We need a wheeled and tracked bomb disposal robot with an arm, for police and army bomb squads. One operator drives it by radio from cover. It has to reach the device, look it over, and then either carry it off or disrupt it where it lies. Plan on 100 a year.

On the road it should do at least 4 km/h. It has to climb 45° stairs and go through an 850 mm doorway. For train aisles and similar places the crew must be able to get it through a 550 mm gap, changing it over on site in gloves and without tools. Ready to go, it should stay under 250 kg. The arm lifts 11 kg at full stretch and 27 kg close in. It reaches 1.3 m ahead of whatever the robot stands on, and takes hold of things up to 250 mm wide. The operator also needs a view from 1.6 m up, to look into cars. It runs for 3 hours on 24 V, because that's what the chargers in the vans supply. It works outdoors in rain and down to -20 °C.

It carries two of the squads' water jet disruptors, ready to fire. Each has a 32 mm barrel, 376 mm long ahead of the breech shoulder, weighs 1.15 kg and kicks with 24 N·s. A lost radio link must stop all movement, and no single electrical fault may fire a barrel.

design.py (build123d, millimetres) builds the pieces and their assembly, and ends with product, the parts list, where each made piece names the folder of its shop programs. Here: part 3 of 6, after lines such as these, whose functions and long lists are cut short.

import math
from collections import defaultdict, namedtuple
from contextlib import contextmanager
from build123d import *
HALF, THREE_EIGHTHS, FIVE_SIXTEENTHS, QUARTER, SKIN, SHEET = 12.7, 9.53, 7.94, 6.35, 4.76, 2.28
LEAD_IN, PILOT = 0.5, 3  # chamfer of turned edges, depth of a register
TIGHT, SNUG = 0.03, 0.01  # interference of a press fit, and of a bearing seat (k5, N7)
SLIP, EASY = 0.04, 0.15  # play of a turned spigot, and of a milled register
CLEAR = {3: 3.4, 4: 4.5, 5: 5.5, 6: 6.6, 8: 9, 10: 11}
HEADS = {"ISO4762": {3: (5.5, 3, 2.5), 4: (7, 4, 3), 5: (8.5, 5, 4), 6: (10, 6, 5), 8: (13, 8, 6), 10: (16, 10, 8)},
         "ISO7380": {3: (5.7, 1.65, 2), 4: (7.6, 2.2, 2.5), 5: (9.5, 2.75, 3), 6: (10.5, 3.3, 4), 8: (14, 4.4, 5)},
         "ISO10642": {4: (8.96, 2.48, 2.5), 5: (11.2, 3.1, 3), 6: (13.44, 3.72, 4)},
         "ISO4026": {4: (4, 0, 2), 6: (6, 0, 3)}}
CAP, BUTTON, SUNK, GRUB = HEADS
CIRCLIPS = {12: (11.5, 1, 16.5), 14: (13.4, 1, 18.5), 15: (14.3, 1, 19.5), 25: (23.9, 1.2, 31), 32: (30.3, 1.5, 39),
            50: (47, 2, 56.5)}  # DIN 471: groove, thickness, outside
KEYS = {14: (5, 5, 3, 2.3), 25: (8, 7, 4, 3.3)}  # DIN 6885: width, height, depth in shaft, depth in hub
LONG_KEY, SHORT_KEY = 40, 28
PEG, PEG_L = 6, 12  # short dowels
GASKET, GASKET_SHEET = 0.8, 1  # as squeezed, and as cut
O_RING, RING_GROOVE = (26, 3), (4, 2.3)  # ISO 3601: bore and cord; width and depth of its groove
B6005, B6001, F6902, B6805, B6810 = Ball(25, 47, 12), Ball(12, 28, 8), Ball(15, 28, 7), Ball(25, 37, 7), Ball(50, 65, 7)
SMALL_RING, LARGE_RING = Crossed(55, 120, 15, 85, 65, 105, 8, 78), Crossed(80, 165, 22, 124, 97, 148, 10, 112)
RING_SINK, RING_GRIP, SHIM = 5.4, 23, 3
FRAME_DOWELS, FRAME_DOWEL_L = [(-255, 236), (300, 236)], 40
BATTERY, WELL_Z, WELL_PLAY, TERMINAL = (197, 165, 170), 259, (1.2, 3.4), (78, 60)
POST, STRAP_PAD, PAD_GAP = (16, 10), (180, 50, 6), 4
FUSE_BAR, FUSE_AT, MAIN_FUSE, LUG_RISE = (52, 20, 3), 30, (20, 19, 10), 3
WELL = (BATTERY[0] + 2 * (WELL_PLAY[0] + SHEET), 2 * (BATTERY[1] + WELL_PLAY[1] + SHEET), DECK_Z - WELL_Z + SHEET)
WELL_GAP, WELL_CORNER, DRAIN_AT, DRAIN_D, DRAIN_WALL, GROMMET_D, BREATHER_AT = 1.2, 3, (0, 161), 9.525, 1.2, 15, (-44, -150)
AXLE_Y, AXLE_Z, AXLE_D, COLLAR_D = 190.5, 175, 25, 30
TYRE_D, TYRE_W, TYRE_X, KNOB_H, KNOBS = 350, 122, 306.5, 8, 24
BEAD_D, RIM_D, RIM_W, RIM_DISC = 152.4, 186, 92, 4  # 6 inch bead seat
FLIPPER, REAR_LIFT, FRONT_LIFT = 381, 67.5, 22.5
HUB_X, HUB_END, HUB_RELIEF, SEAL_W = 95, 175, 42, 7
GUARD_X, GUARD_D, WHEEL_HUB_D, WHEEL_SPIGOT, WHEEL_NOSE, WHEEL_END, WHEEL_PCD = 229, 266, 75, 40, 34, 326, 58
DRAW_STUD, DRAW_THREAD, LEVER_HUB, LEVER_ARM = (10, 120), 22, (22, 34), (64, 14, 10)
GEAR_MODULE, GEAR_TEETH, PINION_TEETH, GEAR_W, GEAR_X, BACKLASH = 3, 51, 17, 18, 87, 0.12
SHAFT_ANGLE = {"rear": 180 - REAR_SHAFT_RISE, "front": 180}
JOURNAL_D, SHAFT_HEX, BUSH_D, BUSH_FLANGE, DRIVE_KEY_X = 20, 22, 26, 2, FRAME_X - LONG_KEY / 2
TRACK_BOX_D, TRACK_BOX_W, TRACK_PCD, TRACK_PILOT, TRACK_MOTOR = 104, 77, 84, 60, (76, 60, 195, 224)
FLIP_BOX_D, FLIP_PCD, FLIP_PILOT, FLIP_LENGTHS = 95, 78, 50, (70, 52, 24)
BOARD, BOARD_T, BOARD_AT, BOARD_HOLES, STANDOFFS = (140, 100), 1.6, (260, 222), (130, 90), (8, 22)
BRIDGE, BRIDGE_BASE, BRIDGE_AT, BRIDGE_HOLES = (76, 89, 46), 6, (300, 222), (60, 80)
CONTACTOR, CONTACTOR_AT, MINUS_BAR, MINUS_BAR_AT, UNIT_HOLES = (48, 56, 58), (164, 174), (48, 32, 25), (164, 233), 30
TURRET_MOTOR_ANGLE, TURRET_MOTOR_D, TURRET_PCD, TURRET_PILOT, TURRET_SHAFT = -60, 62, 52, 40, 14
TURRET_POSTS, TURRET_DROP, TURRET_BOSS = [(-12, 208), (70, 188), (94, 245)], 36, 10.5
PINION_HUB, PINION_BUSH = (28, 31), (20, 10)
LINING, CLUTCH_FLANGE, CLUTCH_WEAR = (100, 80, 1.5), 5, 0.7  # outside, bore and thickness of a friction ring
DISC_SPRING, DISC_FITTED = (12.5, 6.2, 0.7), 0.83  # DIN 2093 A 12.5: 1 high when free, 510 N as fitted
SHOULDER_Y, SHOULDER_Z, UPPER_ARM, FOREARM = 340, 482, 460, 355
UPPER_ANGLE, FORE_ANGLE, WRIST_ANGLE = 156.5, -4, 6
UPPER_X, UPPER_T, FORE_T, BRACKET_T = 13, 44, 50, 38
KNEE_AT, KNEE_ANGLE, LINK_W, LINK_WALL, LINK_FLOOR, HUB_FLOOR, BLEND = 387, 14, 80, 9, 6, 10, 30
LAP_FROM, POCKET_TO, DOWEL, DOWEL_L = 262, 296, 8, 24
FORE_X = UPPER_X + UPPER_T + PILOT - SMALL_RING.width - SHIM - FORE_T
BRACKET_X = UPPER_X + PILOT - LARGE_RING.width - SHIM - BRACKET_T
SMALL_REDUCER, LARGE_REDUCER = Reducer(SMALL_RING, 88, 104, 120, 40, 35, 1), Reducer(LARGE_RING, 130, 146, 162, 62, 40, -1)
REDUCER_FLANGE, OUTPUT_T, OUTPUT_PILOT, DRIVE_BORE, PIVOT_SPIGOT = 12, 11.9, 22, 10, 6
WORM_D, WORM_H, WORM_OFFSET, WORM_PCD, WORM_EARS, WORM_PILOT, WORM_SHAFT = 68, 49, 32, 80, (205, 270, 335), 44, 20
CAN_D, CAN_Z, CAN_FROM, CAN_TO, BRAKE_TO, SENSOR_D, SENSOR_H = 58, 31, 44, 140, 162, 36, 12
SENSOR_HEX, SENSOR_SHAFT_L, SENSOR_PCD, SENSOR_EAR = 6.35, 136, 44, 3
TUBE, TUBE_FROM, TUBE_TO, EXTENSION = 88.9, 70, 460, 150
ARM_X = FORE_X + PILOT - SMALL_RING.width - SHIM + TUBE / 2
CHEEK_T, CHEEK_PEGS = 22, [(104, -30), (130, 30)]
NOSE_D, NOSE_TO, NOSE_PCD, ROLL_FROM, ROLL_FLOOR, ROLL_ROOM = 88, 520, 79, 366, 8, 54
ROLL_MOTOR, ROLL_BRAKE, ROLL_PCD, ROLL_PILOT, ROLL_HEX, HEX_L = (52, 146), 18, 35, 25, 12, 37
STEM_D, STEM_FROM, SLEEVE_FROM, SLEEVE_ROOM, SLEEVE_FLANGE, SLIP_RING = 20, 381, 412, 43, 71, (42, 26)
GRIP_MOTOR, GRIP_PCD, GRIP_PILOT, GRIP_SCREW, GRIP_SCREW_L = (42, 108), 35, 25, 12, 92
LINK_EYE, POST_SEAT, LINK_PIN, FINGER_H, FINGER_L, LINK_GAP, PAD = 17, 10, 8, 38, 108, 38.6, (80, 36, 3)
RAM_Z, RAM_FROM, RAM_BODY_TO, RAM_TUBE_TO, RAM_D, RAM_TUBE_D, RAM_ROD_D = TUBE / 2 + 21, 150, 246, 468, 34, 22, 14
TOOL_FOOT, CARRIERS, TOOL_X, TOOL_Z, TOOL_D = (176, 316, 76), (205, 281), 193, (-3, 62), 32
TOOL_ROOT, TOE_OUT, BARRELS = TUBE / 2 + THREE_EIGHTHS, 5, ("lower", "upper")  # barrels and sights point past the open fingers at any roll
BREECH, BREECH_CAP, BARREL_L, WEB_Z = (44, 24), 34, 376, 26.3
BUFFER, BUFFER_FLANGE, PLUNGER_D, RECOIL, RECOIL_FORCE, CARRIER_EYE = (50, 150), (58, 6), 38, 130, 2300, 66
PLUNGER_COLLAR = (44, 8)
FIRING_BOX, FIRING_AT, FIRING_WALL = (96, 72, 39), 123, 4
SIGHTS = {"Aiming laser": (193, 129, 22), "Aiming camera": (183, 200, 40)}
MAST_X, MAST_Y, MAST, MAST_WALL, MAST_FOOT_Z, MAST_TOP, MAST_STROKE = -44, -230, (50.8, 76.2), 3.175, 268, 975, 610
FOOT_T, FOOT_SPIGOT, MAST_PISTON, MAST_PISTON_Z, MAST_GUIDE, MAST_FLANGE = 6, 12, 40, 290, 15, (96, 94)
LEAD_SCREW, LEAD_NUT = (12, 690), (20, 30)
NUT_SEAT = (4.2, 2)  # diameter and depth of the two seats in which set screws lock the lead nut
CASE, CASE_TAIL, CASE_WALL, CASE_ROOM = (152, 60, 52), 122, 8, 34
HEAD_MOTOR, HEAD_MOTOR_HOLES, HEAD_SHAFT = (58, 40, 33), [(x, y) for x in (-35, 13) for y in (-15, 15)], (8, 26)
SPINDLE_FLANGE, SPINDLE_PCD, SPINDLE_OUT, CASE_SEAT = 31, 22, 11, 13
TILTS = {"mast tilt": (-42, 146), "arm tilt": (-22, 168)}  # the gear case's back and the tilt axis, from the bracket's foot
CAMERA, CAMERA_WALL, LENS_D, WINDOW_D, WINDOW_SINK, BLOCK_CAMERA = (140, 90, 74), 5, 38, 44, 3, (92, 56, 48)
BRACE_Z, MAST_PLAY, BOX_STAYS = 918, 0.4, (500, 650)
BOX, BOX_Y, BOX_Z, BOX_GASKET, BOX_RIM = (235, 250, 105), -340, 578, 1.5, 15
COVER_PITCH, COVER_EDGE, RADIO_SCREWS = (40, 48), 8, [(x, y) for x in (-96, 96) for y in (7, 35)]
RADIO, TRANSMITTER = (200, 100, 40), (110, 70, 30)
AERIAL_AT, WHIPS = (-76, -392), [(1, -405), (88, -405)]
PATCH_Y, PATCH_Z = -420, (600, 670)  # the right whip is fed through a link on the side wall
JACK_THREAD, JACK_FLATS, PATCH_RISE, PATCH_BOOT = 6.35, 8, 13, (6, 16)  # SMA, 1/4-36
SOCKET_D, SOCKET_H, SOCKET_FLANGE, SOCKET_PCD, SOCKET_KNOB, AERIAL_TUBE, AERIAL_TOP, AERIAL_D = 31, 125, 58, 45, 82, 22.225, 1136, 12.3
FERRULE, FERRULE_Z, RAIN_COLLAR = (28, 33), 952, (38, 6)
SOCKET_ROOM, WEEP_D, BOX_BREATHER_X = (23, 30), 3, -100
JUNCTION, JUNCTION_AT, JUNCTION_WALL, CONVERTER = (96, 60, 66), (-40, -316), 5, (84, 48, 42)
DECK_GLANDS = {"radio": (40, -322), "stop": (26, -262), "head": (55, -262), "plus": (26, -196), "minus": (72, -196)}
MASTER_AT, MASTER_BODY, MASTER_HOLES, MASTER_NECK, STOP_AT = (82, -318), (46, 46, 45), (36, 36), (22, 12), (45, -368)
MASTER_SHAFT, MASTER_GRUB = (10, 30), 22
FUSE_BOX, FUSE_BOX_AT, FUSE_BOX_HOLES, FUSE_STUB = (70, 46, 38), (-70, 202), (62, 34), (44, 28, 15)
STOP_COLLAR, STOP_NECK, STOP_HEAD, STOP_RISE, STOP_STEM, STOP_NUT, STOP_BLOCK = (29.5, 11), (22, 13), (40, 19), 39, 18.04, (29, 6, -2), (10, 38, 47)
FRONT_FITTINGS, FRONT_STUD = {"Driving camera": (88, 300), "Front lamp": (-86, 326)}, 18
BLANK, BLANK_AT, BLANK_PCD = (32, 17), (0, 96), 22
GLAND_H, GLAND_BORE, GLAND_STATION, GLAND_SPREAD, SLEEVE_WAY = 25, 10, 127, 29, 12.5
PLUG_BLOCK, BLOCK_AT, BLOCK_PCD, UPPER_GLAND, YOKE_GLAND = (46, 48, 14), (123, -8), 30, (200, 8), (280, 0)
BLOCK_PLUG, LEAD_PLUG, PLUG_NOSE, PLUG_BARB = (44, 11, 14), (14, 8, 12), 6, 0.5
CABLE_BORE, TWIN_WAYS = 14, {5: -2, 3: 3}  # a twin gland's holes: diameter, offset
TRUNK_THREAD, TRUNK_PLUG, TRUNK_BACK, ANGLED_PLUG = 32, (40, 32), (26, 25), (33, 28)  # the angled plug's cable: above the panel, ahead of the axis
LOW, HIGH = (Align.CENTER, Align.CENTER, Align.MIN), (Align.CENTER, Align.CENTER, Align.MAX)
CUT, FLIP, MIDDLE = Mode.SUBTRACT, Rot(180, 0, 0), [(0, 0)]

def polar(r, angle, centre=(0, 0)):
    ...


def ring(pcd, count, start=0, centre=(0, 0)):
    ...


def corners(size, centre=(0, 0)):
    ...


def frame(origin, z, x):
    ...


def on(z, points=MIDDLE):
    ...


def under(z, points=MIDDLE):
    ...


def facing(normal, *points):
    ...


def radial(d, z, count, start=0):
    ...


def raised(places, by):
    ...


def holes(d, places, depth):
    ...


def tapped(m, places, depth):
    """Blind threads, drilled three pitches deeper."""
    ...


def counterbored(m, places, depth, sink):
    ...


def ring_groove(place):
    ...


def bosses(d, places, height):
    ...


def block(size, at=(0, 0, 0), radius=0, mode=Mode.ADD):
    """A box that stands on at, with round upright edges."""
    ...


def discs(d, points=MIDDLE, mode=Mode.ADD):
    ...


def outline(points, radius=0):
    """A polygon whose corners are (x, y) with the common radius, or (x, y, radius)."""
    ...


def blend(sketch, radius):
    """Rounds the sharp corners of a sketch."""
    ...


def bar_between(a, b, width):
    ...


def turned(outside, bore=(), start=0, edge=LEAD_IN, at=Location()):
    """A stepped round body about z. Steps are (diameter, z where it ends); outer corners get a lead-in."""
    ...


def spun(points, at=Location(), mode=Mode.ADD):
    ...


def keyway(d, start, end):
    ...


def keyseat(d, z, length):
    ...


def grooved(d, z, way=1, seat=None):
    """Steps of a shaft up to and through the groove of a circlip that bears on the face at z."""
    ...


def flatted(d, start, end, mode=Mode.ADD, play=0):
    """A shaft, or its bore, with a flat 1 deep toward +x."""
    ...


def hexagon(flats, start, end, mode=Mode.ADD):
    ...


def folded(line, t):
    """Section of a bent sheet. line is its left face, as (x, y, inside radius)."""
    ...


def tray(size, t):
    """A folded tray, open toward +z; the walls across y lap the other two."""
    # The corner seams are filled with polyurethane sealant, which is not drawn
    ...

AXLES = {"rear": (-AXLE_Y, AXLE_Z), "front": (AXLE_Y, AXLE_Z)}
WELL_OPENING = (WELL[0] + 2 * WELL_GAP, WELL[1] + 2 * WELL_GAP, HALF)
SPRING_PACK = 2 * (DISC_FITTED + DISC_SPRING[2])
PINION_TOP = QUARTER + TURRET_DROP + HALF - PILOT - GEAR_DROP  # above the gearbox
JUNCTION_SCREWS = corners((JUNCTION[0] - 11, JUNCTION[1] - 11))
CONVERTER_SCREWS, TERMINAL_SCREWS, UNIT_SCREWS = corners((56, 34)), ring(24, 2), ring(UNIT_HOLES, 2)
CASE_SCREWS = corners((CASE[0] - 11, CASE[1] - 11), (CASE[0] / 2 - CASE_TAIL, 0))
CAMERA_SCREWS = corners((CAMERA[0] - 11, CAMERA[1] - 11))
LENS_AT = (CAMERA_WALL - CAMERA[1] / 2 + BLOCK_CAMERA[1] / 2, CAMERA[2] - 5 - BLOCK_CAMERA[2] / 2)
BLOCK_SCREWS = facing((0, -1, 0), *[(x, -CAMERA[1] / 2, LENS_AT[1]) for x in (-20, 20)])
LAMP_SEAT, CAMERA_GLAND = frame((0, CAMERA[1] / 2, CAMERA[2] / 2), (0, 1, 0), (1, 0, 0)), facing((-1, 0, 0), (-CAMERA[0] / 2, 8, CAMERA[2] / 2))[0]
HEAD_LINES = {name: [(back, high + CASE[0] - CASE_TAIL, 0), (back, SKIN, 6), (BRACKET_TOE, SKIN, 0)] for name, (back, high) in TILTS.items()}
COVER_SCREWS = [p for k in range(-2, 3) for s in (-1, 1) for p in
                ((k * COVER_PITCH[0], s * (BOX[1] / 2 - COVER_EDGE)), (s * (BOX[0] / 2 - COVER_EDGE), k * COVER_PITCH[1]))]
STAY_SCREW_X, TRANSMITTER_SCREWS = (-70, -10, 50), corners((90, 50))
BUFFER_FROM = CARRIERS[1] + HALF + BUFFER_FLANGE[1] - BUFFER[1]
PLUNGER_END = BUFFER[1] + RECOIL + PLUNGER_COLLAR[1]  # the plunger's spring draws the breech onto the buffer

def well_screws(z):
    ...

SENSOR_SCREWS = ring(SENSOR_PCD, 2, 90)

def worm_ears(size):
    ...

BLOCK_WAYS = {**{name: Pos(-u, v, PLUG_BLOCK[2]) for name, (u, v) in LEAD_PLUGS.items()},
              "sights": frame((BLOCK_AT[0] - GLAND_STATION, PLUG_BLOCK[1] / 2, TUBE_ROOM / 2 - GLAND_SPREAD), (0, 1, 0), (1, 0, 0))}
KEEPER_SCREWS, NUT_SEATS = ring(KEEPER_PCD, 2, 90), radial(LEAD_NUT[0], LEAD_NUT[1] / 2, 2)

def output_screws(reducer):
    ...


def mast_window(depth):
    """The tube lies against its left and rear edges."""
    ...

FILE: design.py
def tilt_bracket(name):
    back, high = TILTS[name]
    with BuildPart() as bracket:
        extrude(folded(HEAD_LINES[name], SKIN), CASE[1] / 2, both=True)
        holes(CLEAR[4], facing((0, 1, 0), *[(x, SKIN, z) for x, z in ring(SPINDLE_PCD, 4, 45)]), SKIN)
        holes(CLEAR[4], facing((1, 0, 0), *[(back, high + x, z) for x, z in CASE_SCREWS]), SKIN)
    return bracket.part


def make_mast_tilt_bracket():
    return tilt_bracket("mast tilt")


def make_arm_tilt_bracket():
    return tilt_bracket("arm tilt")


def make_camera_case():
    front = facing((1, 0, 0), (CAMERA[0] / 2, *LENS_AT))
    with BuildPart() as case:
        block(CAMERA, radius=6)
        block((CAMERA[0] - 2 * CAMERA_WALL, CAMERA[1] - 2 * CAMERA_WALL, CAMERA[2]), (0, 0, CAMERA_WALL), 13, CUT)
        holes(CLEAR[4], under(0, ring(SPINDLE_PCD, 4, 45)), CAMERA_WALL)
        holes(LENS_D, front, CAMERA_WALL + 3)
        holes(WINDOW_D, front, WINDOW_SINK)
        holes(CLEAR[4], BLOCK_SCREWS, CAMERA_WALL)
        holes(16, [LAMP_SEAT, CAMERA_GLAND], CAMERA_WALL)
        tapped(3, on(CAMERA[2], CAMERA_SCREWS), 7)
    return case.part


def make_camera_gasket():
    with BuildPart() as gasket:
        block((*CAMERA[:2], GASKET_SHEET), radius=6)
        block((CAMERA[0] - 2 * CAMERA_WALL, CAMERA[1] - 2 * CAMERA_WALL, GASKET_SHEET), radius=13, mode=CUT)
        holes(CLEAR[3], under(0, CAMERA_SCREWS), GASKET_SHEET)
    return gasket.part


def make_camera_cover():
    with BuildPart() as cover:
        block((*CAMERA[:2], SHEET), radius=6)
        holes(CLEAR[3], on(SHEET, CAMERA_SCREWS), SHEET)
    return cover.part


# Radio box: x to the right, y up, z toward the rear.
def box_top(points):
    return facing((0, 1, 0), *[(x, BOX[1] / 2, BOX_Y - y) for x, y in points])


BOX_GLANDS = facing((0, -1, 0), *[(x, -BOX[1] / 2, 50) for x in (DECK_GLANDS["radio"][0] + 45, DECK_GLANDS["stop"][0])])
BOX_BREATHER = facing((0, -1, 0), (BOX_BREATHER_X, -BOX[1] / 2, 50))
BOX_SOCKETS = [frame((BOX[0] / 2, z - BOX_Z, BOX_Y - PATCH_Y), (1, 0, 0), (0, way, 0)) for z, way in zip(PATCH_Z, (1, -1))]  # x toward each other
BOX_SCREWS = [(x, z + THREE_EIGHTHS / 2 - BOX_Z) for x in STAY_SCREW_X for z in BOX_STAYS]


def make_radio_box():
    with BuildPart() as box:
        tray(BOX, SHEET)
        holes(CLEAR[5], under(0, BOX_SCREWS), SHEET)
        holes(CLEAR[4], under(0, TRANSMITTER_SCREWS) + box_top(ring(SOCKET_PCD, 4, 45, AERIAL_AT)), SHEET)
        holes(16.5, box_top([*WHIPS, AERIAL_AT]) + BOX_GLANDS + BOX_BREATHER, SHEET)
        holes(6.5, BOX_SOCKETS, SHEET)
        holes(22.5, box_top([STOP_AT]), SHEET)  # IEC 60947-5-1 panel hole
    return box.part

def box_frame(thick, hole):
    with BuildPart() as rim:
        block((*BOX[:2], thick), radius=2)
        block((BOX[0] - 2 * BOX_RIM, BOX[1] - 2 * BOX_RIM, thick), radius=4, mode=CUT)
        holes(hole, on(thick, COVER_SCREWS), thick)
    return rim.part


def make_box_rim():
    return box_frame(QUARTER, 4)


def make_box_gasket():
    return box_frame(BOX_GASKET, CLEAR[4])


def make_box_cover():
    with BuildPart() as cover:
        block((*BOX[:2], SHEET), radius=2)
        holes(CLEAR[4], on(SHEET, COVER_SCREWS + RADIO_SCREWS), SHEET)
        holes(11, on(SHEET, [BLANK_AT]), SHEET)
        holes(CLEAR[3], on(SHEET, ring(BLANK_PCD, 2, 0, BLANK_AT)), SHEET)
    return cover.part


def make_blanking_plate():
    with BuildPart() as cover:
        block((*BLANK, SHEET), radius=2)
        holes(CLEAR[3], on(SHEET, ring(BLANK_PCD, 2)), SHEET)
    return cover.part


def make_aerial_socket():
    """It stands over the gland of the aerial's lead; rain that runs down the tube leaves by two weep holes."""
    with BuildPart() as socket:
        turned([(SOCKET_FLANGE, 6), (SOCKET_D, SOCKET_H)], [SOCKET_ROOM, (CABLE_BORE, SOCKET_H / 2), (22.5, SOCKET_H)])
        holes(WEEP_D, radial(SOCKET_FLANGE, 3, 2), SOCKET_FLANGE / 2)
        holes(CLEAR[4], on(6, ring(SOCKET_PCD, 4, 45)), 6)
        holes(4, radial(SOCKET_D, SOCKET_KNOB, 1, 270), 6)
    return socket.part


def make_aerial_tube():
    length = AERIAL_TOP - BOX_Z - BOX[1] / 2 - SOCKET_H / 2
    with BuildPart() as tube:
        turned([(AERIAL_TUBE, length)], [(AERIAL_TUBE - 2 * SKIN, length)], edge=0)
        holes(4, radial(AERIAL_TUBE, length - 12, 1, 180), 6)
    return tube.part


def make_aerial_ferrule():
    with BuildPart() as sleeve:
        turned([FERRULE], [(22.5, FERRULE[1])])
    return sleeve.part


def make_aerial_brace():
    eye = (AERIAL_AT[0] - MAST_X, AERIAL_AT[1] - MAST_Y)
    with BuildPart() as brace:
        with BuildSketch() as shape:
            Rectangle(MAST[0] + 24, MAST[1] + 24)
            bar_between((0, 0), eye, 36)
            blend(shape, 4)
        extrude(amount=HALF)
        mast_window(HALF)
        holes(22.5, on(HALF, [eye]), HALF)
        holes(8, radial(MAST[0] + 24, HALF / 2, 1), 13)
    return brace.part


JUNCTION_SOCKETS = facing((0, -1, 0), *[(x, -JUNCTION[1] / 2, 44) for x in (-22, 22)])


def make_junction_box():
    with BuildPart() as box:
        block(JUNCTION, radius=4)
        block((JUNCTION[0] - 2 * JUNCTION_WALL, JUNCTION[1] - 2 * JUNCTION_WALL, JUNCTION[2] - JUNCTION_WALL), radius=13, mode=CUT)
        tapped(4, under(0, JUNCTION_SCREWS), 9)
        holes(CLEAR[4], on(JUNCTION[2], CONVERTER_SCREWS), JUNCTION_WALL)
        holes(14, on(JUNCTION[2]), JUNCTION_WALL)
        holes(16, JUNCTION_SOCKETS, JUNCTION_WALL + 1)
        holes(CLEAR[4], facing((0, 1, 0), *[(x, JUNCTION[1] / 2, 28) for x, _ in TERMINAL_SCREWS]), JUNCTION_WALL)
    return box.part


# Standard parts
def make_screw(kind, m, length):
    """The origin is the face that bears; on countersunk and set screws, the top."""
    head, high, key = HEADS[kind][m]
    r, tip = m / 2, 0.12 * m
    crown = {CAP: [(r, 0), (head / 2, 0), (head / 2, 0.9 * high), (0.45 * head, high)],
             BUTTON: [(r, 0), (head / 2, 0), (head / 2, 0.2 * high), (0.4 * head, 0.7 * high), (0.62 * key, high)],
             SUNK: [(r, -high), (head / 2, 0)], GRUB: [(r, 0)]}[kind]
    top = crown[-1][1]
    with BuildPart() as screw:
        spun([(0, -length), (r - tip, -length), (r, tip - length), *crown, (0, top)])
        hexagon(key, top - 0.45 * m, top, CUT)
    return screw.part


def nut(m, flats, high):
    with BuildPart() as body:
        hexagon(flats, 0, high)
        holes(m, on(high), high)
    return body.part


def make_nut_m3():
    return nut(3, 5.5, 2.4)


def make_nut_m4():
    return nut(4, 7, 3.2)


def make_nut_m8():
    return nut(8, 13, 6.8)


def make_panel_nut():
    return nut(16, 22, 4)


def dowel(d, length):
    with BuildPart() as pin:
        turned([(d, length)], edge=d / 10)
    return pin.part


def make_dowel():
    return dowel(DOWEL, DOWEL_L)


def make_frame_dowel():
    return dowel(DOWEL, FRAME_DOWEL_L)


def make_short_dowel():
    return dowel(PEG, PEG_L)


def make_wave_washer():
    return hollow_can(12, 6.4, 0, 0.5)


def make_washer_m10():
    return hollow_can(20, 10.5, 0, 2)


def make_link_pin():
    return dowel(LINK_PIN, 50)


def make_ram_pin():
    return dowel(6, 20)


def parallel_key(d, length):
    """Drawn in its seat on a shaft about z."""
    width, high, deep, _ = KEYS[d]
    with BuildPart() as key:
        with BuildSketch(Plane((d / 2 - deep, 0, 0), x_dir=(0, 0, 1), z_dir=(1, 0, 0))):
            SlotOverall(length, width)
        extrude(amount=high)
    return key.part


def make_axle_key():
    return parallel_key(AXLE_D, LONG_KEY)


def make_turret_key():
    return parallel_key(TURRET_SHAFT, SHORT_KEY)


def make_circlip(d):
    groove, thick, outside = CIRCLIPS[d]
    with BuildPart() as clip:
        turned([(outside, thick)], [(groove, thick)], edge=0)
        block((outside / 2, d / 8, thick), (-outside / 2, 0, 0), mode=CUT)
    return clip.part


def make_bearing_ring(size, outer, flange=()):
    split = size.bore + 0.32 * (size.outside - size.bore)
    with BuildPart() as race:
        turned([*flange, (size.outside if outer else split, size.width)], [(split + 0.1 if outer else size.bore, size.width)], edge=0.4)
    return race.part


def make_crossed_ring(size, outer):
    """The counterbores of the outer ring open toward +z."""
    with BuildPart() as race:
        if outer:
            turned([(size.outside, size.width)], [(size.rollers + 0.1, size.width)])
            counterbored(5, on(size.width, ring(size.outer_pcd, size.screws)), size.width, RING_SINK)
        else:
            turned([(size.rollers, size.width)], [(size.bore, size.width)])
            holes(5, on(size.width, ring(size.inner_pcd, size.screws)), size.width)
    return race.part


def make_o_ring():
    with BuildPart() as seal:
        Torus(sum(O_RING) / 2, O_RING[1] / 2)
    return seal.part


def make_friction_ring():
    return hollow_can(*LINING[:2], 0, LINING[2])


def make_disc_spring_pack():
    """Two nested pairs, rim to rim, as fitted."""
    outside, bore, thick = DISC_SPRING
    cone = DISC_FITTED - thick
    half = [(bore / 2, 2 * thick), (bore / 2, 0), (outside / 2, cone)]
    with BuildPart() as pack:
        spun([*half, *[(r, SPRING_PACK - z) for r, z in half[::-1]], (outside / 2 - thick, SPRING_PACK / 2)])
    return pack.part


def make_axle_seal():
    with BuildPart() as seal:
        turned([(B6005.outside, SEAL_W)], [(B6005.outside - 5, SEAL_W - 2.5), (COLLAR_D, SEAL_W)])
    return seal.part


def make_shaft_bush():
    with BuildPart() as bush:
        turned([(BUSH_D + 6, 0), (BUSH_D, 12)], [(JOURNAL_D + SLIP, 12)], start=-BUSH_FLANGE)
    return bush.part


def standoff(length):
    with BuildPart() as post:
        hexagon(5.5, 0, length)
        bosses(3, under(0), 6)
        holes(3, on(length), 6)
    return post.part


def make_short_standoff():
    return standoff(STANDOFFS[0])


def make_long_standoff():
    return standoff(STANDOFFS[1])


def make_well_seal():
    with BuildPart() as strip:
        block(WELL_OPENING, radius=WELL_CORNER)
        block((WELL[0] - 0.6, WELL[1] - 0.6, HALF), radius=1, mode=CUT)
        holes(4, raised(well_screws(HALF / 2), 1), 3)
    return strip.part


def make_rain_collar():
    """It grips the aerial tube, and its skirt hangs over the socket's rim."""
    d, high = RAIN_COLLAR
    with BuildPart() as collar:
        turned([(d, high / 2)], [(SOCKET_D + 2, 0), (AERIAL_TUBE - 0.6, high / 2)], start=-high / 2)
    return collar.part


def make_grommet():
    with BuildPart() as grommet:
        turned([(GROMMET_D + 1.4, -SKIN), (GROMMET_D, 0), (GROMMET_D + 5, 2)], [(DRAIN_D - 0.3, 2)], start=-SKIN - 2, edge=0.4)
    return grommet.part


def make_breather():
    with BuildPart() as plug:
        bosses(16, under(0), 8)
        hexagon(19, 0, 4)
        holes(4, on(4), 2)
    return plug.part


def gland(ways):
    with BuildPart() as body:
        spun([(0, -8), (8, -8), (8, 6), (10.5, 6), (10.5, GLAND_H, 4), (0, GLAND_H)])
        hexagon(19, 0, 3.5)
        holes(GLAND_BORE, under(-8), 20)
        for d, x in ways.items():
            holes(d, on(GLAND_H, [(x, 0)]), GLAND_H)
    return body.part


def make_cable_gland():
    return gland({GLAND_BORE: 0})


def make_aerial_gland():
    return gland({LEAD: 0})


def make_twin_gland():
    return gland(TWIN_WAYS)


# Wheels
def make_tyre():
    r, w, bead, seat = TYRE_D / 2 - KNOB_H, TYRE_W / 2, BEAD_D / 2, RIM_W / 2
    with BuildPart() as tyre:
        half = [(bead, seat, 0), (RIM_D / 2, seat, 0), (RIM_D / 2 + 18, w - 2, 25), (r, w - 2, 38)]
        room = [(bead, seat - 7, 0), (RIM_D / 2 + 3, seat - 7, 0), (RIM_D / 2 + 20, w - 9, 18), (r - 8, w - 9, 31)]
        spun([(x, -z, f) for x, z, f in half] + half[::-1] + room + [(x, -z, f) for x, z, f in room[::-1]])
        crown = [(r - 3, -12), (r + KNOB_H, -10), (r + KNOB_H, 10), (r - 3, 12)]
        middle = [(r - 3, 14), (r + KNOB_H - 0.5, 16), (r + KNOB_H - 4, 37), (r - 7, 37)]
        shoulder = [(r - 6, 35), (r + 3, 40), (r - 9, 56), (r - 28, w), (r - 32, w - 5), (r - 16, 48)]
        knobs = []
        for section, stagger in ((crown, 0), (middle, 0.5), (shoulder, 0)):
            for side in (1,) if section is crown else (1, -1):
                knob = revolve(Plane.XZ * outline([(x, side * z) for x, z in section]), Axis.Z, 9, mode=Mode.PRIVATE)
                knobs += [Rot(0, 0, (k + stagger) * 360 / KNOBS - 4.5) * knob for k in range(KNOBS)]
        add(knobs)
    return tyre.part


def make_rim():
    bead, seat, lip = BEAD_D / 2, RIM_W / 2, RIM_D / 2
    with BuildPart() as rim:
        spun([(WHEEL_SPIGOT / 2, 0), (bead - 2, 0, 6), (bead - 2, -seat - 2, 3), (lip, -seat - 2), (lip, -seat), (bead, -seat), (bead, seat),
              (lip, seat), (lip, seat + 2), (bead - 2, seat + 2, 3), (bead - 2, RIM_DISC, 14), (WHEEL_SPIGOT / 2, RIM_DISC)])
        holes(CLEAR[8], on(RIM_DISC, ring(WHEEL_PCD, 4, 45)), RIM_DISC)
    return rim.part


def make_valve():
    with BuildPart() as valve:
        turned([(13, 8), (9, 24), (12, 36)], edge=1, at=Pos(0, BEAD_D / 2 - 2.3, 30) * Rot(90, 0, 0))
    return valve.part


def make_wheel_lever():
    """z = 0 is the face that bears. The arm swings clear above the valve, inside the tyre's width."""
    (d, high), (reach, wide, thick) = LEVER_HUB, LEVER_ARM
    with BuildPart() as lever:
        turned([(DRAW_STUD[0], 0), (d - 4, 8), (d, high)], start=-DRAW_STUD[1], edge=0.9)
        with BuildSketch(Plane.XY.offset(high - thick - 2)):
            bar_between((0, 0), (reach - wide / 2, 0), wide)
        extrude(amount=thick)
    return lever.part


# Motors and gearing. z = 0 is the mounting face.
def make_track_gearbox():
    with BuildPart() as box:
        turned([(TRACK_BOX_D, 0), (TRACK_PILOT, 4)], start=-TRACK_BOX_W)
        block((TRACK_MOTOR[1], TRACK_MOTOR[0], TRACK_MOTOR[0]), (TRACK_MOTOR[1] / 2, 0, -(TRACK_BOX_W + TRACK_MOTOR[0]) / 2))
        holes(40.1, on(4), 56)
        holes(6, on(0, ring(TRACK_PCD, 6, 30)), 14)
    return box.part


def can(d, start, end, at=Location()):
    with BuildPart() as body:
        turned([(d, end)], start=start, edge=1.5, at=at)
    return body.part


def make_track_motor():
    return can(*TRACK_MOTOR[:3], Pos(0, 0, -TRACK_BOX_W / 2) * Rot(0, 90, 0))


def make_track_brake():
    return can(TRACK_MOTOR[0] - 6, *TRACK_MOTOR[2:], Pos(0, 0, -TRACK_BOX_W / 2) * Rot(0, 90, 0))


def hollow_output():
    with BuildPart() as sleeve:
        turned([(40, 4)], [(AXLE_D, 4)], start=-51.9)
        keyway(AXLE_D, -52, 4)
    return sleeve.part


def make_track_output():
    return hollow_output()


def make_flipper_output():
    return hollow_output()


def make_flipper_gearbox():
    with BuildPart() as box:
        turned([(FLIP_BOX_D, 0), (FLIP_PILOT, 4)], [(28, -52), (40.1, 4)], start=-FLIP_LENGTHS[0])
        holes(6, on(0, ring(FLIP_PCD, 4)), 14)
    return box.part


def hollow_can(d, bore, start, end):
    with BuildPart() as body:
        turned([(d, end)], [(bore, end)], start=start)
    return body.part


def make_flipper_motor():
    return hollow_can(FLIP_BOX_D - 3, 28, -sum(FLIP_LENGTHS[:2]), -FLIP_LENGTHS[0])


def make_flipper_brake():
    return hollow_can(FLIP_BOX_D - 19, 28, -sum(FLIP_LENGTHS), -sum(FLIP_LENGTHS[:2]))


def round_gearbox(d, length, pilot, shaft, m, pcd, start):
    with BuildPart() as box:
        turned([(d, 0), (pilot - SLIP, PILOT)], start=-length)
        holes(shaft + 0.1, on(PILOT), 15)
        holes(m, on(0, ring(pcd, 4, start)), 11)
    return box.part


def make_turret_gearbox():
    return round_gearbox(TURRET_MOTOR_D, 72, TURRET_PILOT, TURRET_SHAFT + 4, 5, TURRET_PCD, 0)


def make_turret_motor():
    return can(TURRET_MOTOR_D - 8, -138, -72)


def make_turret_brake():
    return can(TURRET_MOTOR_D - 16, -160, -138)


def make_turret_shaft():
    d = TURRET_SHAFT - 0.02
    with BuildPart() as shaft:
        turned([(TURRET_SHAFT + 4, PINION_TOP - PINION_HUB[1]), *grooved(TURRET_SHAFT, PINION_TOP, 1, d), (d, QUARTER + TURRET_DROP + PINION_BUSH[1] - 1)], start=-11.9)
        keyseat(TURRET_SHAFT, PINION_TOP - PINION_HUB[1] / 2, SHORT_KEY)
    return shaft.part


def make_pinion_bush():
    return hollow_can(PINION_BUSH[0], TURRET_SHAFT + SLIP, 0, PINION_BUSH[1])


def reducer_case(size, length):
    """z = 0 lies on the link's right face; the output is toward -z."""
    with BuildPart() as case:
        turned([(size.body - EASY, 0), (size.flange, REDUCER_FLANGE)],
               [(size.ring.bore + 0.1, 10 - length), (30.1, REDUCER_FLANGE - PILOT), (WORM_PILOT, REDUCER_FLANGE)], start=-length)
        counterbored(6, on(REDUCER_FLANGE, ring(size.pcd, 8, 22.5)), REDUCER_FLANGE, 6.5)
        holes(5, on(REDUCER_FLANGE, worm_ears(size)), 11)
    return case.part


def make_reducer_output(size):
    """z = 0 lies on the bearing's right face."""
    with BuildPart() as plate:
        turned([(size.ring.bore, OUTPUT_T)], [(OUTPUT_PILOT, PILOT), (DRIVE_BORE, OUTPUT_T)])
        holes(8, under(0, output_screws(size)), OUTPUT_T)
    return plate.part


def make_shoulder_reducer():
    return reducer_case(LARGE_REDUCER, UPPER_T - PILOT - 2)


def make_elbow_reducer():
    return reducer_case(SMALL_REDUCER, UPPER_T - PILOT - 2)


def make_wrist_reducer():
    return reducer_case(SMALL_REDUCER, FORE_T - PILOT - 2)


def make_wave_generator(link_t):
    with BuildPart() as hub:
        turned([(30, REDUCER_FLANGE - PILOT - 0.5)], [(DRIVE_BORE, REDUCER_FLANGE - PILOT - 0.5)], start=PILOT + 12.4 - link_t)
        flatted(WORM_SHAFT, -8, REDUCER_FLANGE, CUT, SLIP)
    return hub.part


def make_worm_gearbox(size):
    with BuildPart() as box:
        turned([(WORM_PILOT - SLIP, 0), (WORM_D, WORM_H - 6), (WORM_D - 14, WORM_H)], start=0.5 - PILOT, edge=0.8)
        block((76, 44, WORM_H - 8), (0, size.hand * (WORM_OFFSET - 4), 0), 10)
        turned([(40, CAN_FROM - 8), (CAN_D + 2, CAN_FROM)], start=-42, edge=1.5, at=Pos(0, size.hand * WORM_OFFSET, CAN_Z) * Rot(0, 90, 0))
        ears = worm_ears(size)
        bosses(17, on(0, ears), 7)
        holes(CLEAR[5], on(7, ears), 7)
        holes(WORM_SHAFT + 0.1, on(WORM_H), WORM_H + PILOT)
        holes(WORM_D - 14, under(WORM_H), PILOT)
        holes(3, on(WORM_H, SENSOR_SCREWS), 7)
    return box.part


def make_joint_motor():
    return can(CAN_D, CAN_FROM, CAN_TO)


def make_joint_brake():
    return can(CAN_D - 4, CAN_TO, BRAKE_TO)


def make_joint_sensor():
    with BuildPart() as case:
        turned([(SENSOR_D, SENSOR_H)], edge=1)
        with BuildSketch():
            bar_between(*SENSOR_SCREWS, 8)
            discs(CLEAR[3], SENSOR_SCREWS, CUT)
        extrude(amount=SENSOR_EAR)
        holes(14.1, under(0), SENSOR_H - 1.4)
    return case.part


def make_sensor_rotor():
    with BuildPart() as rotor:
        turned([(14, SENSOR_H - 1.5)], start=0.4)
        hexagon(SENSOR_HEX, 0, SENSOR_H, CUT)
    return rotor.part


def make_worm_shaft():
    with BuildPart() as shaft:
        turned([(WORM_SHAFT, WORM_H - 0.1)], start=-PILOT, edge=0)
        flatted(WORM_SHAFT, -REDUCER_FLANGE - 7.9, -PILOT)
        holes(DRIVE_BORE, on(WORM_H), 2 * WORM_H)
    return shaft.part


def make_roll_gearbox():
    return round_gearbox(ROLL_MOTOR[0], 76, ROLL_PILOT, 15, 4, ROLL_PCD, 45)


def make_roll_motor():
    return can(ROLL_MOTOR[0] - 8, -ROLL_MOTOR[1], -76)


def make_roll_brake():
    return can(ROLL_MOTOR[0] - 10, -ROLL_MOTOR[1] - ROLL_BRAKE, -ROLL_MOTOR[1])


def make_roll_shaft():
    with BuildPart() as shaft:
        turned([(15, STEM_FROM - ROLL_FROM - 0.5)], start=-11.9, edge=0)
        hexagon(ROLL_HEX, 0, STEM_FROM - ROLL_FROM + 20)
    return shaft.part


def make_slip_ring_stator():
    return hollow_can(SLIP_RING[0], 28.1, 0, SLIP_RING[1] - 2)


def make_slip_ring_rotor():
    return hollow_can(28, STEM_D + SLIP, 0, SLIP_RING[1])


def make_grip_gearbox():
    return round_gearbox(GRIP_MOTOR[0], 48, GRIP_PILOT, GRIP_SCREW, 4, GRIP_PCD, 45)


def make_grip_motor():
    return can(GRIP_MOTOR[0] - 6, -GRIP_MOTOR[1], -48)


def make_grip_spindle():
    with BuildPart() as spindle:
        turned([(GRIP_SCREW, GRIP_SCREW_L)], start=-11.9, edge=1)
    return spindle.part


def make_ram_motor():
    """z = 0 is the rear eye."""
    with BuildPart() as body:
        turned([(RAM_D, RAM_BODY_TO - RAM_FROM)], start=14, edge=2)
        block((10, 16, 23), (0, 0, -8))
        holes(6.1, facing((1, 0, 0), (5, 0, 0)), 10)
    return body.part


def make_ram_tube():
    return hollow_can(RAM_TUBE_D, RAM_ROD_D + 0.1, RAM_BODY_TO - RAM_FROM, RAM_TUBE_TO - RAM_FROM)


def make_ram_rod():
    with BuildPart() as rod:
        turned([(RAM_ROD_D, NOSE_TO - RAM_FROM)], start=RAM_BODY_TO - RAM_FROM)
        holes(8, on(NOSE_TO - RAM_FROM), 16)
    return rod.part


def make_small_worm_box():
    with BuildPart() as box:
        block(HEAD_MOTOR, (18 - HEAD_MOTOR[0] / 2, 0, -HEAD_MOTOR[2]), 4)
        turned([(31.5, HEAD_MOTOR[0] + 34)], start=20, edge=1, at=Pos(0, 0, -HEAD_MOTOR[2] / 2) * Rot(0, -90, 0))
        holes(HEAD_SHAFT[0] + 0.1, on(0), 20)
        holes(4, on(0, HEAD_MOTOR_HOLES), 7)
    return box.part


def make_small_worm_shaft():
    with BuildPart() as shaft:
        bosses(HEAD_SHAFT[0] - 0.02, on(-19.9), 21)
        flatted(HEAD_SHAFT[0], 0, HEAD_SHAFT[1], play=-0.02)
    return shaft.part


def make_lead_screw():
    """z = 0 lies on its bearing."""
    with BuildPart() as screw:
        turned([*grooved(B6001.bore, -B6001.width, -1), (B6001.bore + SNUG, 0), (16, 3), LEAD_SCREW], start=-B6001.width - 5)
        flatted(HEAD_SHAFT[0], -B6001.width - 5, HEAD_SHAFT[1] - FOOT_T - FOOT_SPIGOT + 0.5, CUT, 0.02)
    return screw.part


def make_lead_nut():
    with BuildPart() as body:
        turned([LEAD_NUT], [(LEAD_SCREW[0] + 0.1, LEAD_NUT[1])])
        holes(NUT_SEAT[0], NUT_SEATS, NUT_SEAT[1])
    return body.part


# Electrical units
def make_battery():
    with BuildPart() as battery:
        block(BATTERY, radius=8)
        fillet(battery.edges().group_by(Axis.Z)[0] + battery.edges().group_by(Axis.Z)[-1], 3)
        block((120, 60, 1.5), (0, 5, BATTERY[2] - 1.5), 6, CUT)
        with BuildSketch(Plane.XY.offset(BATTERY[2] - 24)):  # the lid's seam
            Rectangle(*BATTERY[:2])
            RectangleRounded(BATTERY[0] - 3, BATTERY[1] - 3, 7, mode=CUT)
        extrude(amount=2, mode=CUT)
        for s in (-1, 1):  # recesses between the ribs under the lid
            for k in range(-2, 3):
                block((3, 20, 8), (s * BATTERY[0] / 2, 29 * k, BATTERY[2] - 34), mode=CUT)
        posts = [(s * TERMINAL[0], TERMINAL[1]) for s in (-1, 1)]
        bosses(POST[0], on(BATTERY[2], posts), POST[1])
        holes(6, on(BATTERY[2] + POST[1], posts), 12)
    return battery.part


def make_fuse_bar():
    """z = 0 lies on the battery's post. The stud is insulated from the bar, so that only the fuse joins the two."""
    with BuildPart() as bar:
        block(FUSE_BAR, (FUSE_AT / 2, 0, 0), 3)
        holes(CLEAR[6], under(0), FUSE_BAR[2])
        holes(11, under(0, [(FUSE_AT, 0)]), FUSE_BAR[2])
    return bar.part


def make_stud_insulator():
    with BuildPart() as cup:
        turned([(18, 0), (11, FUSE_BAR[2])], [(13, -2), (8, FUSE_BAR[2])], start=-8, edge=0)
    return cup.part


def make_fuse_stud():
    with BuildPart() as stud:
        turned([(13, -2), (8, 22)], start=-5, edge=0)
    return stud.part


def make_terminal_fuse():
    with BuildPart() as fuse:
        block(MAIN_FUSE, radius=2)
        holes(CLEAR[8], under(0), MAIN_FUSE[2])
    return fuse.part


def make_terminal_boot():
    """The cable leaves toward +x."""
    with BuildPart() as cap:
        turned([(POST[0] + 7, POST[1] + 11)], edge=1.5)
        holes(POST[0] - 0.4, under(0), POST[1] + 7)
        holes(GLAND_BORE + 0.2, radial(POST[0] + 7, POST[1] + LUG_RISE, 1), 8)
    return cap.part


def make_fuse_boot():
    long, wide, thick = FUSE_BAR
    with BuildPart() as cap:
        block((long + 6, wide + 6, 35), (FUSE_AT / 2, 0, -9), 5)
        block((long - 0.4, wide - 0.4, 32), (FUSE_AT / 2, 0, -9), 2.8, CUT)
        holes(GLAND_BORE + 0.2, facing((1, 0, 0), ((FUSE_AT + long) / 2 + 3, 0, thick + MAIN_FUSE[2] + 5)), 5)
    return cap.part


def module(size, screws):
    with BuildPart() as case:
        block(size, radius=3)
        holes(4, under(0, screws), 9)
    return case.part


def make_track_bridge():
    with BuildPart() as bridge:
        block((*BRIDGE[:2], BRIDGE_BASE), radius=3)
        block((BRIDGE[0], BRIDGE_HOLES[1] - 12, BRIDGE[2]))
        holes(CLEAR[4], on(BRIDGE_BASE, corners(BRIDGE_HOLES)), BRIDGE_BASE)
    return bridge.part


def make_contactor():
    return module(CONTACTOR, UNIT_SCREWS)


def make_minus_bar():
    return module(MINUS_BAR, UNIT_SCREWS)


def make_fuse_box():
    with BuildPart() as base:
        block((*FUSE_BOX[:2], 4), radius=4)
        block((50, 40, 24), radius=3)
        block(FUSE_STUB, (0, 0, -FUSE_STUB[2]), 4)
        holes(CLEAR[4], on(4, corners(FUSE_BOX_HOLES)), 4)
    return base.part


def make_fuse_lid():
    with BuildPart() as lid:
        block((54, 44, FUSE_BOX[2] - 4), (0, 0, 4), 5)
        fillet(lid.edges().group_by(Axis.Z)[-1], 2)
        block((50, 40, FUSE_BOX[2] - 2), radius=3, mode=CUT)
    return lid.part


def make_terminal_block():
    return module((44, 40, 16), TERMINAL_SCREWS)


def make_plug_block():
    with BuildPart() as case:
        block(PLUG_BLOCK, radius=3)
        holes(4, under(0, ring(BLOCK_PCD, 2)), 7)
        for (long, wide, _), ways in ((BLOCK_PLUG, on(PLUG_BLOCK[2])), (LEAD_PLUG, BLOCK_WAYS.values())):
            with Locations(*ways):
                Box(long - 1.9, wide - 1.9, PLUG_NOSE, align=HIGH, mode=CUT)
                with Locations((0, wide / 2 - 1, -2)):
                    Box(5.2, 2 * PLUG_BARB + 0.1, 3, align=HIGH, mode=CUT)
    return case.part


def latched_plug(size):
    """Its nose snaps into the block."""
    long, wide, _ = size
    edge = wide / 2 - 1
    with BuildPart() as plug:
        block(size, radius=1)
        block((long - 2, wide - 2, PLUG_NOSE), (0, 0, -PLUG_NOSE))
        extrude(Plane.YZ * outline([(edge, -4.5), (edge + PLUG_BARB, -2.05), (edge, -2.05)]), 2.5, both=True)
    return plug.part


def make_block_plug():
    return latched_plug(BLOCK_PLUG)


def make_lead_plug():
    return latched_plug(LEAD_PLUG)


def make_radio():
    return module(RADIO, [(x, y - 21) for x, y in RADIO_SCREWS])


def make_video_transmitter():
    return module(TRANSMITTER, TRANSMITTER_SCREWS)


def make_converter():
    with BuildPart() as case:
        add(module(CONVERTER, CONVERTER_SCREWS))
        for k in range(-3, 4):
            block((7, CONVERTER[1], CONVERTER[2]), (11 * k, 0, 12), mode=CUT)
    return case.part


def fitting(steps, start=-8):
    """A round unit with a threaded neck below z = 0."""
    with BuildPart() as body:
        turned(steps, start=start, edge=0.8)
    return body.part


def make_panel_socket():
    return fitting([(16, 0), (26, 3), (21, 16)])


def make_patch_jack():
    with BuildPart() as jack:
        turned([(JACK_THREAD, 8)], start=-8)
        hexagon(JACK_FLATS + 3, 0, 2)
    return jack.part


def make_jack_nut():
    return nut(JACK_THREAD, JACK_FLATS, 2)


def make_patch_plug():
    """z = 0 lies on the panel; the lead leaves toward +x."""
    with BuildPart() as plug:
        hexagon(JACK_FLATS, 3, PATCH_RISE - 3.5)
        block((7, 7, 7), (0, 0, PATCH_RISE - 3.5))
        bosses(PATCH_BOOT[0], facing((1, 0, 0), (0, 0, PATCH_RISE)), PATCH_BOOT[1])
        holes(JACK_THREAD, under(3), 5)
    return plug.part


def make_trunk_socket():
    return fitting([(TRUNK_BACK[0], -11), (TRUNK_THREAD, 0), (TRUNK_PLUG[0], 3), (TRUNK_THREAD, 15)], -TRUNK_BACK[1])


def make_trunk_nut():
    return nut(TRUNK_THREAD, 36, 4)


def make_trunk_plug():
    with BuildPart() as plug:
        turned([(TRUNK_PLUG[0], 20), (24, TRUNK_PLUG[1])], start=4, edge=0.8)
        holes(TRUNK_THREAD, under(4), 11)
    return plug.part


def make_angled_trunk_plug():
    """The cable leaves through a saddle clamp toward +x."""
    rise, reach = ANGLED_PLUG
    with BuildPart() as plug:
        turned([(TRUNK_PLUG[0], 20), (26, rise + 11)], start=4, edge=0.8)
        bosses(19, facing((1, 0, 0), (0, 0, rise)), reach)
        block((8, 28, 20), (reach - 6, 0, rise - 10), 2)
        holes(TRUNK_THREAD, under(4), 11)
    return plug.part


def make_firing_socket():
    return fitting([(10, 0), (15, 3), (12, 16)])


def make_arming_switch():
    with BuildPart() as lock:
        turned([(16, 0), (19, 4)], start=-14, edge=0.8)
        block((2, 16, 18), (0, 0, 4))
    return lock.part


def make_stop_body():
    with BuildPart() as body:
        bosses(STOP_COLLAR[0], on(0), STOP_COLLAR[1])
        fillet(body.edges().group_by(Axis.Z)[-1], 1.2)
        bosses(STOP_NECK[0], under(0), STOP_NECK[1])
        holes(STOP_STEM + 0.3, on(STOP_COLLAR[1]), 6)
    return body.part


def make_stop_head():
    d, high = STOP_HEAD
    with BuildPart() as head:
        bosses(d, under(STOP_RISE), high)
        fillet(head.edges().group_by(Axis.Z)[-1], high / 2)
        fillet(head.edges().group_by(Axis.Z)[0], 1.5)
        bosses(STOP_STEM, on(STOP_COLLAR[1] - 0.8), STOP_RISE - STOP_COLLAR[1] - 2)
        with BuildSketch(Plane.XY.offset(STOP_RISE)):  # arrows that show the way to turn
            for a in (0, 120, 240):
                SlotArc(CenterArc((0, 0), 0.19 * d, a, 60), 0.035 * d)
                with Locations(Location(polar(0.19 * d, a), a + 30)):
                    RegularPolygon(0.07 * d, 3)
        extrude(amount=-0.7, mode=CUT)
    return head.part


def make_stop_nut():
    d, high, top = STOP_NUT
    with BuildPart() as collar:
        bosses(d, under(top), high)
        holes(d / 10, on(top, ring(d, 12)), high)
        holes(STOP_NECK[0], on(top), high)
    return collar.part


def make_stop_contacts():
    wide, long, deep = STOP_BLOCK
    top = -STOP_NECK[1] - 6
    with BuildPart() as contacts:
        block((STOP_COLLAR[0], STOP_COLLAR[0], 6), (0, 0, top), 2)
        for x, y in ring(wide, 2):
            block((wide - 0.3, long, deep + top), (x, y, -deep))
        for x, y in corners((wide, long)):
            block((4.5, 12, 4.5), (x, y, 5.75 - deep), mode=CUT)
        terminals = corners((wide, long - 10))
        holes(6.5, under(-deep, terminals), 3)
        bosses(5.5, on(1 - deep, terminals), 2.4)
        for x, y in terminals:
            block((5.5, 1, 1.6), (x, y, 0.2 - deep), mode=CUT)
    return contacts.part


def make_master_switch():
    """z = 0 is the deck's top."""
    with BuildPart() as body:
        block(MASTER_BODY, (0, 0, -HALF - MASTER_BODY[2]), 4)
        bosses(MASTER_NECK[0], on(-HALF), HALF + MASTER_NECK[1])
        holes(MASTER_SHAFT[0] + 0.1, on(MASTER_NECK[1]), HALF + MASTER_NECK[1])
        holes(4, on(-HALF, corners(MASTER_HOLES)), 9)
        ring_groove(Pos(0, 0, -HALF))
    return body.part

def make_master_spindle():
    d, top = MASTER_SHAFT
    with BuildPart() as shaft:
        bosses(d, on(-HALF), HALF + MASTER_NECK[1] + 1)
        flatted(d, 0, top)
    return shaft.part


def make_master_knob():
    """It sits on the spindle's flat; its skirt clears neck and deck by 1."""
    with BuildPart() as body:
        turned([(40, 46), (26, 70)], start=1, edge=0.8)
        holes(MASTER_NECK[0] + 2, under(1), MASTER_NECK[1])
        flatted(MASTER_SHAFT[0], 0, MASTER_SHAFT[1], CUT, SLIP)
        holes(4, radial(40, MASTER_GRUB, 1), 20)
    return body.part


def make_arming_lamp():
    return fitting([(16, 0), (30, 10), (22, 24), (36, 44)], -6)


def make_whip_aerial():
    with BuildPart() as whip:
        spun([(0, -10), (8, -10), (8, 0), (17, 0), (17, 8), (12, 12), (12, 76), (6, 80), (5, 128), (1.6, 134), (1.6, 350), (7, 360, 12), (7, 428, 12),
              (1.4, 438), (1.4, 830), (3, 833), (0, 838)])
    return whip.part


def make_pole_aerial():
    return fitting([(AERIAL_D, 0), (16, 300), (20, 350), (13, 480)], -60)


def knob(m, stud, neck, d, high):
    """z = 0 is the stud's tip."""
    with BuildPart() as body:
        spun([(0, 0), (m / 2 - 0.6, 0), (m / 2, 0.6), (m / 2, stud), (m, stud), (m, neck), (d / 2, neck, 0.3 * d if high > 20 else 3),
              (d / 2, neck + high, 0.3 * d), (0, neck + high)])
    return body.part


def make_brace_knob():
    return knob(8, 16, 19, 46, 34)


def make_aerial_knob():
    return knob(4, 7, 8, 30, 14)


def barrel(d, length, height, stud):
    """A round lamp or speaker that looks along +x, on a threaded stud (diameter, length)."""
    with BuildPart() as body:
        turned([(d - 6, length / 2 - 16), (d, length / 2)], start=-length / 2, edge=0.9, at=Pos(0, 0, height) * Rot(0, 90, 0))
        holes(d - 9, facing((1, 0, 0), (length / 2, 0, height)), 4)
        turned([(stud[0], 0), (20, height - 6)], start=-stud[1])
    return body.part


def make_camera_lamp():
    return barrel(48, 84, 27, (16, 5))


def make_front_lamp():
    return barrel(42, 40, 25, (16, FRONT_STUD))


def make_speaker():
    return barrel(54, 60, 30, (8, 8))


def make_driving_camera():
    with BuildPart() as body:
        block((76, 36, 42), radius=4)
        bosses(30, facing((1, 0, 0), (38, 0, 22)), 8)
        holes(24, facing((1, 0, 0), (46, 0, 22)), 5)
        bosses(16, under(0), FRONT_STUD)
    return body.part


def make_zoom_camera():
    """In the camera case's coordinates."""
    with BuildPart() as body:
        block(BLOCK_CAMERA, (0, LENS_AT[0], LENS_AT[1] - BLOCK_CAMERA[2] / 2), 2)
        bosses(LENS_D, facing((1, 0, 0), (BLOCK_CAMERA[0] / 2, *LENS_AT)), 14)
        holes(4, raised(BLOCK_SCREWS, -CAMERA_WALL), 7)
    return body.part


def make_camera_window():
    with BuildPart() as glass:
        bosses(WINDOW_D - 0.2, on(0), 2)
    return glass.part


def make_disruptor():
    """z = 0 is the shoulder of its breech."""
    return fitting([(BREECH[0], 0), *grooved(TOOL_D, PLUNGER_END), (TOOL_D, BARREL_L)], -BREECH[1])


def make_recoil_buffer():
    """An oil cylinder round the barrel. Its flange bears on the front carrier."""
    (d, length), (flange, wide) = BUFFER, BUFFER_FLANGE
    with BuildPart() as body:
        turned([*grooved(d, CARRIERS[0] - BUFFER_FROM, -1), (d, length - wide), (flange, length)],
               [(TOOL_D + 0.1, length - RECOIL - 13), (PLUNGER_D + 0.1, length)])
    return body.part


PLUNGER_GRUB = radial(PLUNGER_COLLAR[0], PLUNGER_END - PLUNGER_COLLAR[1] / 2, 1, 180)


def make_buffer_plunger():
    """The barrel's circlip drives it back; a set screw in its collar keeps it there."""
    with BuildPart() as plunger:
        turned([(PLUNGER_D, BUFFER[1] + RECOIL), (PLUNGER_COLLAR[0], PLUNGER_END)], [(TOOL_D + 0.1, PLUNGER_END)], start=BUFFER[1] - 12)
        holes(4, PLUNGER_GRUB, PLUNGER_COLLAR[0] / 2)
    return plunger.part


def make_disruptor_cap():
    return fitting([(20, -26), (50, 0)], -BREECH_CAP)


def make_aiming_camera():
    return fitting([(16, -20), (SIGHTS["Aiming camera"][2], 70)], -32)


def make_aiming_laser():
    return fitting([(SIGHTS["Aiming laser"][2], 70)], -20)


# Where each copy lies, what it moves with, and when it is fitted
PLACES, BODIES, STEPS = defaultdict(list), defaultdict(list), [[]]
JOINS, JOINTS, COUPLES, LOOPS, DRIVES, SCREWS, MARKS = [], [], [], [], [], {}, {}
SCREW_NAMES = {CAP: "Cap screw", BUTTON: "Button screw", SUNK: "Countersunk screw", GRUB: "Set screw"}


def point(at, x=0, y=0, z=0):
    return [round(v, 3) for v in (at * Pos(x, y, z)).position]


def heading(at, way=1):
    """way: 1 or -1 along the place's z, or a vector in its axes."""
    return [round(v, 6) for v in (at * Pos(way if isinstance(way, tuple) else (0, 0, way))).position - at.position]


def across(x, centre=(0, 0), angle=0, side=1):
    """A place on a transverse axis through centre (y, z), with z pointing to that side."""
    return frame((side * x, *centre), (side, 0, 0), (0, *polar(1, angle)))


def copy(piece, body, at):
    PLACES[piece].append(at)
    BODIES[body].append(f"{piece}-{len(PLACES[piece])}")
    return BODIES[body][-1]


def step(names, at, way=1, travel=120, **words):
    STEPS[-1].append({"put": names, **(words or {"from": heading(at, way), "travel": travel})})
    return names


def fit(piece, body, at, way=1, **words):
    return step([copy(piece, body, at)], at, way, **words)[0]


def fit_all(piece, body, at, places, way=1, travel=60):
    ways = defaultdict(list)
    for place in places:
        ways[tuple(heading(at * place, way))].append(copy(piece, body, at * place))
    return [name for way, names in ways.items() for name in step(names, Location(), way, travel)]


def unit(at, way, body, fixed, *moving):
    """The pieces of one bought unit; moving ones are (piece, body) or (piece, body, place)."""
    return step([copy(piece, body, at) for piece in fixed] + [copy(*(*m, at)[:3]) for m in moving], at, way)


def screws(kind, m, length, body, at, places, extra=5):
    name = f"{SCREW_NAMES[kind]} M{m}x{length}"
    SCREWS[name] = (kind, m, length)
    return fit_all(name, body, at, places, 1, length + extra)


def join(how, base, *others):
    JOINS.extend([other, base, how] for other in others)


@contextmanager
def aside(name, at=Location(), way=1, travel=120):
    STEPS.append([])
    yield
    steps = STEPS.pop()
    STEPS[-1].append({"group": name, "steps": steps})
    step(["@" + name], at, way, travel)


def joint(name, base, body, at, span=None, kind="hinge", axis=None, **words):
    JOINTS.append({"name": name, "type": kind, "on": base, "moves": body, "at": point(at), "axis": axis or heading(at),
                   **({"range": list(span)} if span else {}), **words})


def drive(name, by, rated, peak, speed):
    DRIVES.append({"joint": name, "by": [by[0], by[-1]], "rated": rated, "peak": peak, "speed": speed, "brake": any("brake" in piece for piece in by)})


def couple(follows, driver, between, **words):
    COUPLES.append({"follows": follows, "drive": driver, "between": between, **words})


def bearing(number, at, way, housing, outer, inner):
    rings = unit(at, way, outer, [f"Bearing {number} outer"], (f"Bearing {number} inner", inner))
    if housing:
        join("press", housing, rings[0])
    return rings


def crossed_bearing(size, at, outer, inner):
    name, length = ("Small", 20) if size is SMALL_RING else ("Large", 30)
    unit(at, 1, outer, [f"{name} crossed bearing outer"], (f"{name} crossed bearing inner", inner[0], inner[1]))
    screws(CAP, 5, length, outer, at, on(size.width - RING_SINK, ring(size.outer_pcd, size.screws)))


def circlip(d, body, at, shaft):
    join("snap", shaft, fit(f"Circlip {d}", body, at))


def key(piece, body, at, shaft):
    join("press", shaft, *fit_all(piece, body, at, on(0), (1, 0, 0), 15))


def pegs(link, body, face, spots, proud=SHIM - 0.1):
    join("press", link, *fit_all("Short dowel", body, face, on(proud - PEG_L, spots)))


def meshing(gear_angle, line, gear_teeth, pinion_teeth):
    """The angle of a pinion that lies in the direction line from its gear."""
    return line + 180 + 180 / pinion_teeth + (line - gear_angle) * gear_teeth / pinion_teeth


HERE, SIDES, TRANSVERSE = Location(), {-1: "left", 1: "right"}, [1, 0, 0]
LIFT, HAND = {"rear": 180 - REAR_LIFT, "front": FRONT_LIFT}, {"rear": -1, "front": 1}
PINION_ANGLE = {end: meshing(LIFT[end], SHAFT_ANGLE[end], GEAR_TEETH, PINION_TEETH) for end in AXLES}
UPPER_LEAN = UPPER_ANGLE + KNEE_ANGLE
PITCH_DRIVES = {"shoulder": "upper arm", "elbow": "upper arm", "wrist": "forearm"}  # and the link that carries each
ELBOW = polar(UPPER_ARM, UPPER_ANGLE, (SHOULDER_Y, SHOULDER_Z))
WRIST = polar(FOREARM, FORE_ANGLE, ELBOW)
AT_BRACKET, AT_UPPER = across(BRACKET_X, (SHOULDER_Y, SHOULDER_Z)), across(UPPER_X, (SHOULDER_Y, SHOULDER_Z), UPPER_LEAN)
AT_FORE, AT_CHEEK = across(FORE_X, ELBOW, FORE_ANGLE), across(ARM_X - TUBE / 2 - CHEEK_T, WRIST, WRIST_ANGLE)
AT_WRIST = Pos(ARM_X, *WRIST) * Rot(WRIST_ANGLE, 0, 0)
AT_MAST, AT_BOX = Pos(MAST_X, MAST_Y, 0), frame((0, BOX_Y, BOX_Z), (0, -1, 0), (1, 0, 0))


def station(u, x=0, z=0):
    """A place on the wrist, with z forward and y up."""
    return AT_WRIST * frame((x, u, z), (0, 1, 0), (-1, 0, 0))


def wrist_side(u):
    """A place on the wrist tube's right face, with x forward and y up."""
    return AT_WRIST * frame((TUBE / 2, u, 0), (1, 0, 0), (0, 1, 0))


def on_mount(u, x=TOOL_X, z=0):
    """A place on the tool mount, with z along the barrels and y up."""
    return AT_TOOLS * frame((x, u, z), (0, 1, 0), (-1, 0, 0))


AT_FIRING = wrist_side(FIRING_AT)
AT_TOOLS = AT_WRIST * Location((TOOL_ROOT, CARRIERS[0]), -TOE_OUT) * Pos(-TOOL_ROOT, -CARRIERS[0])
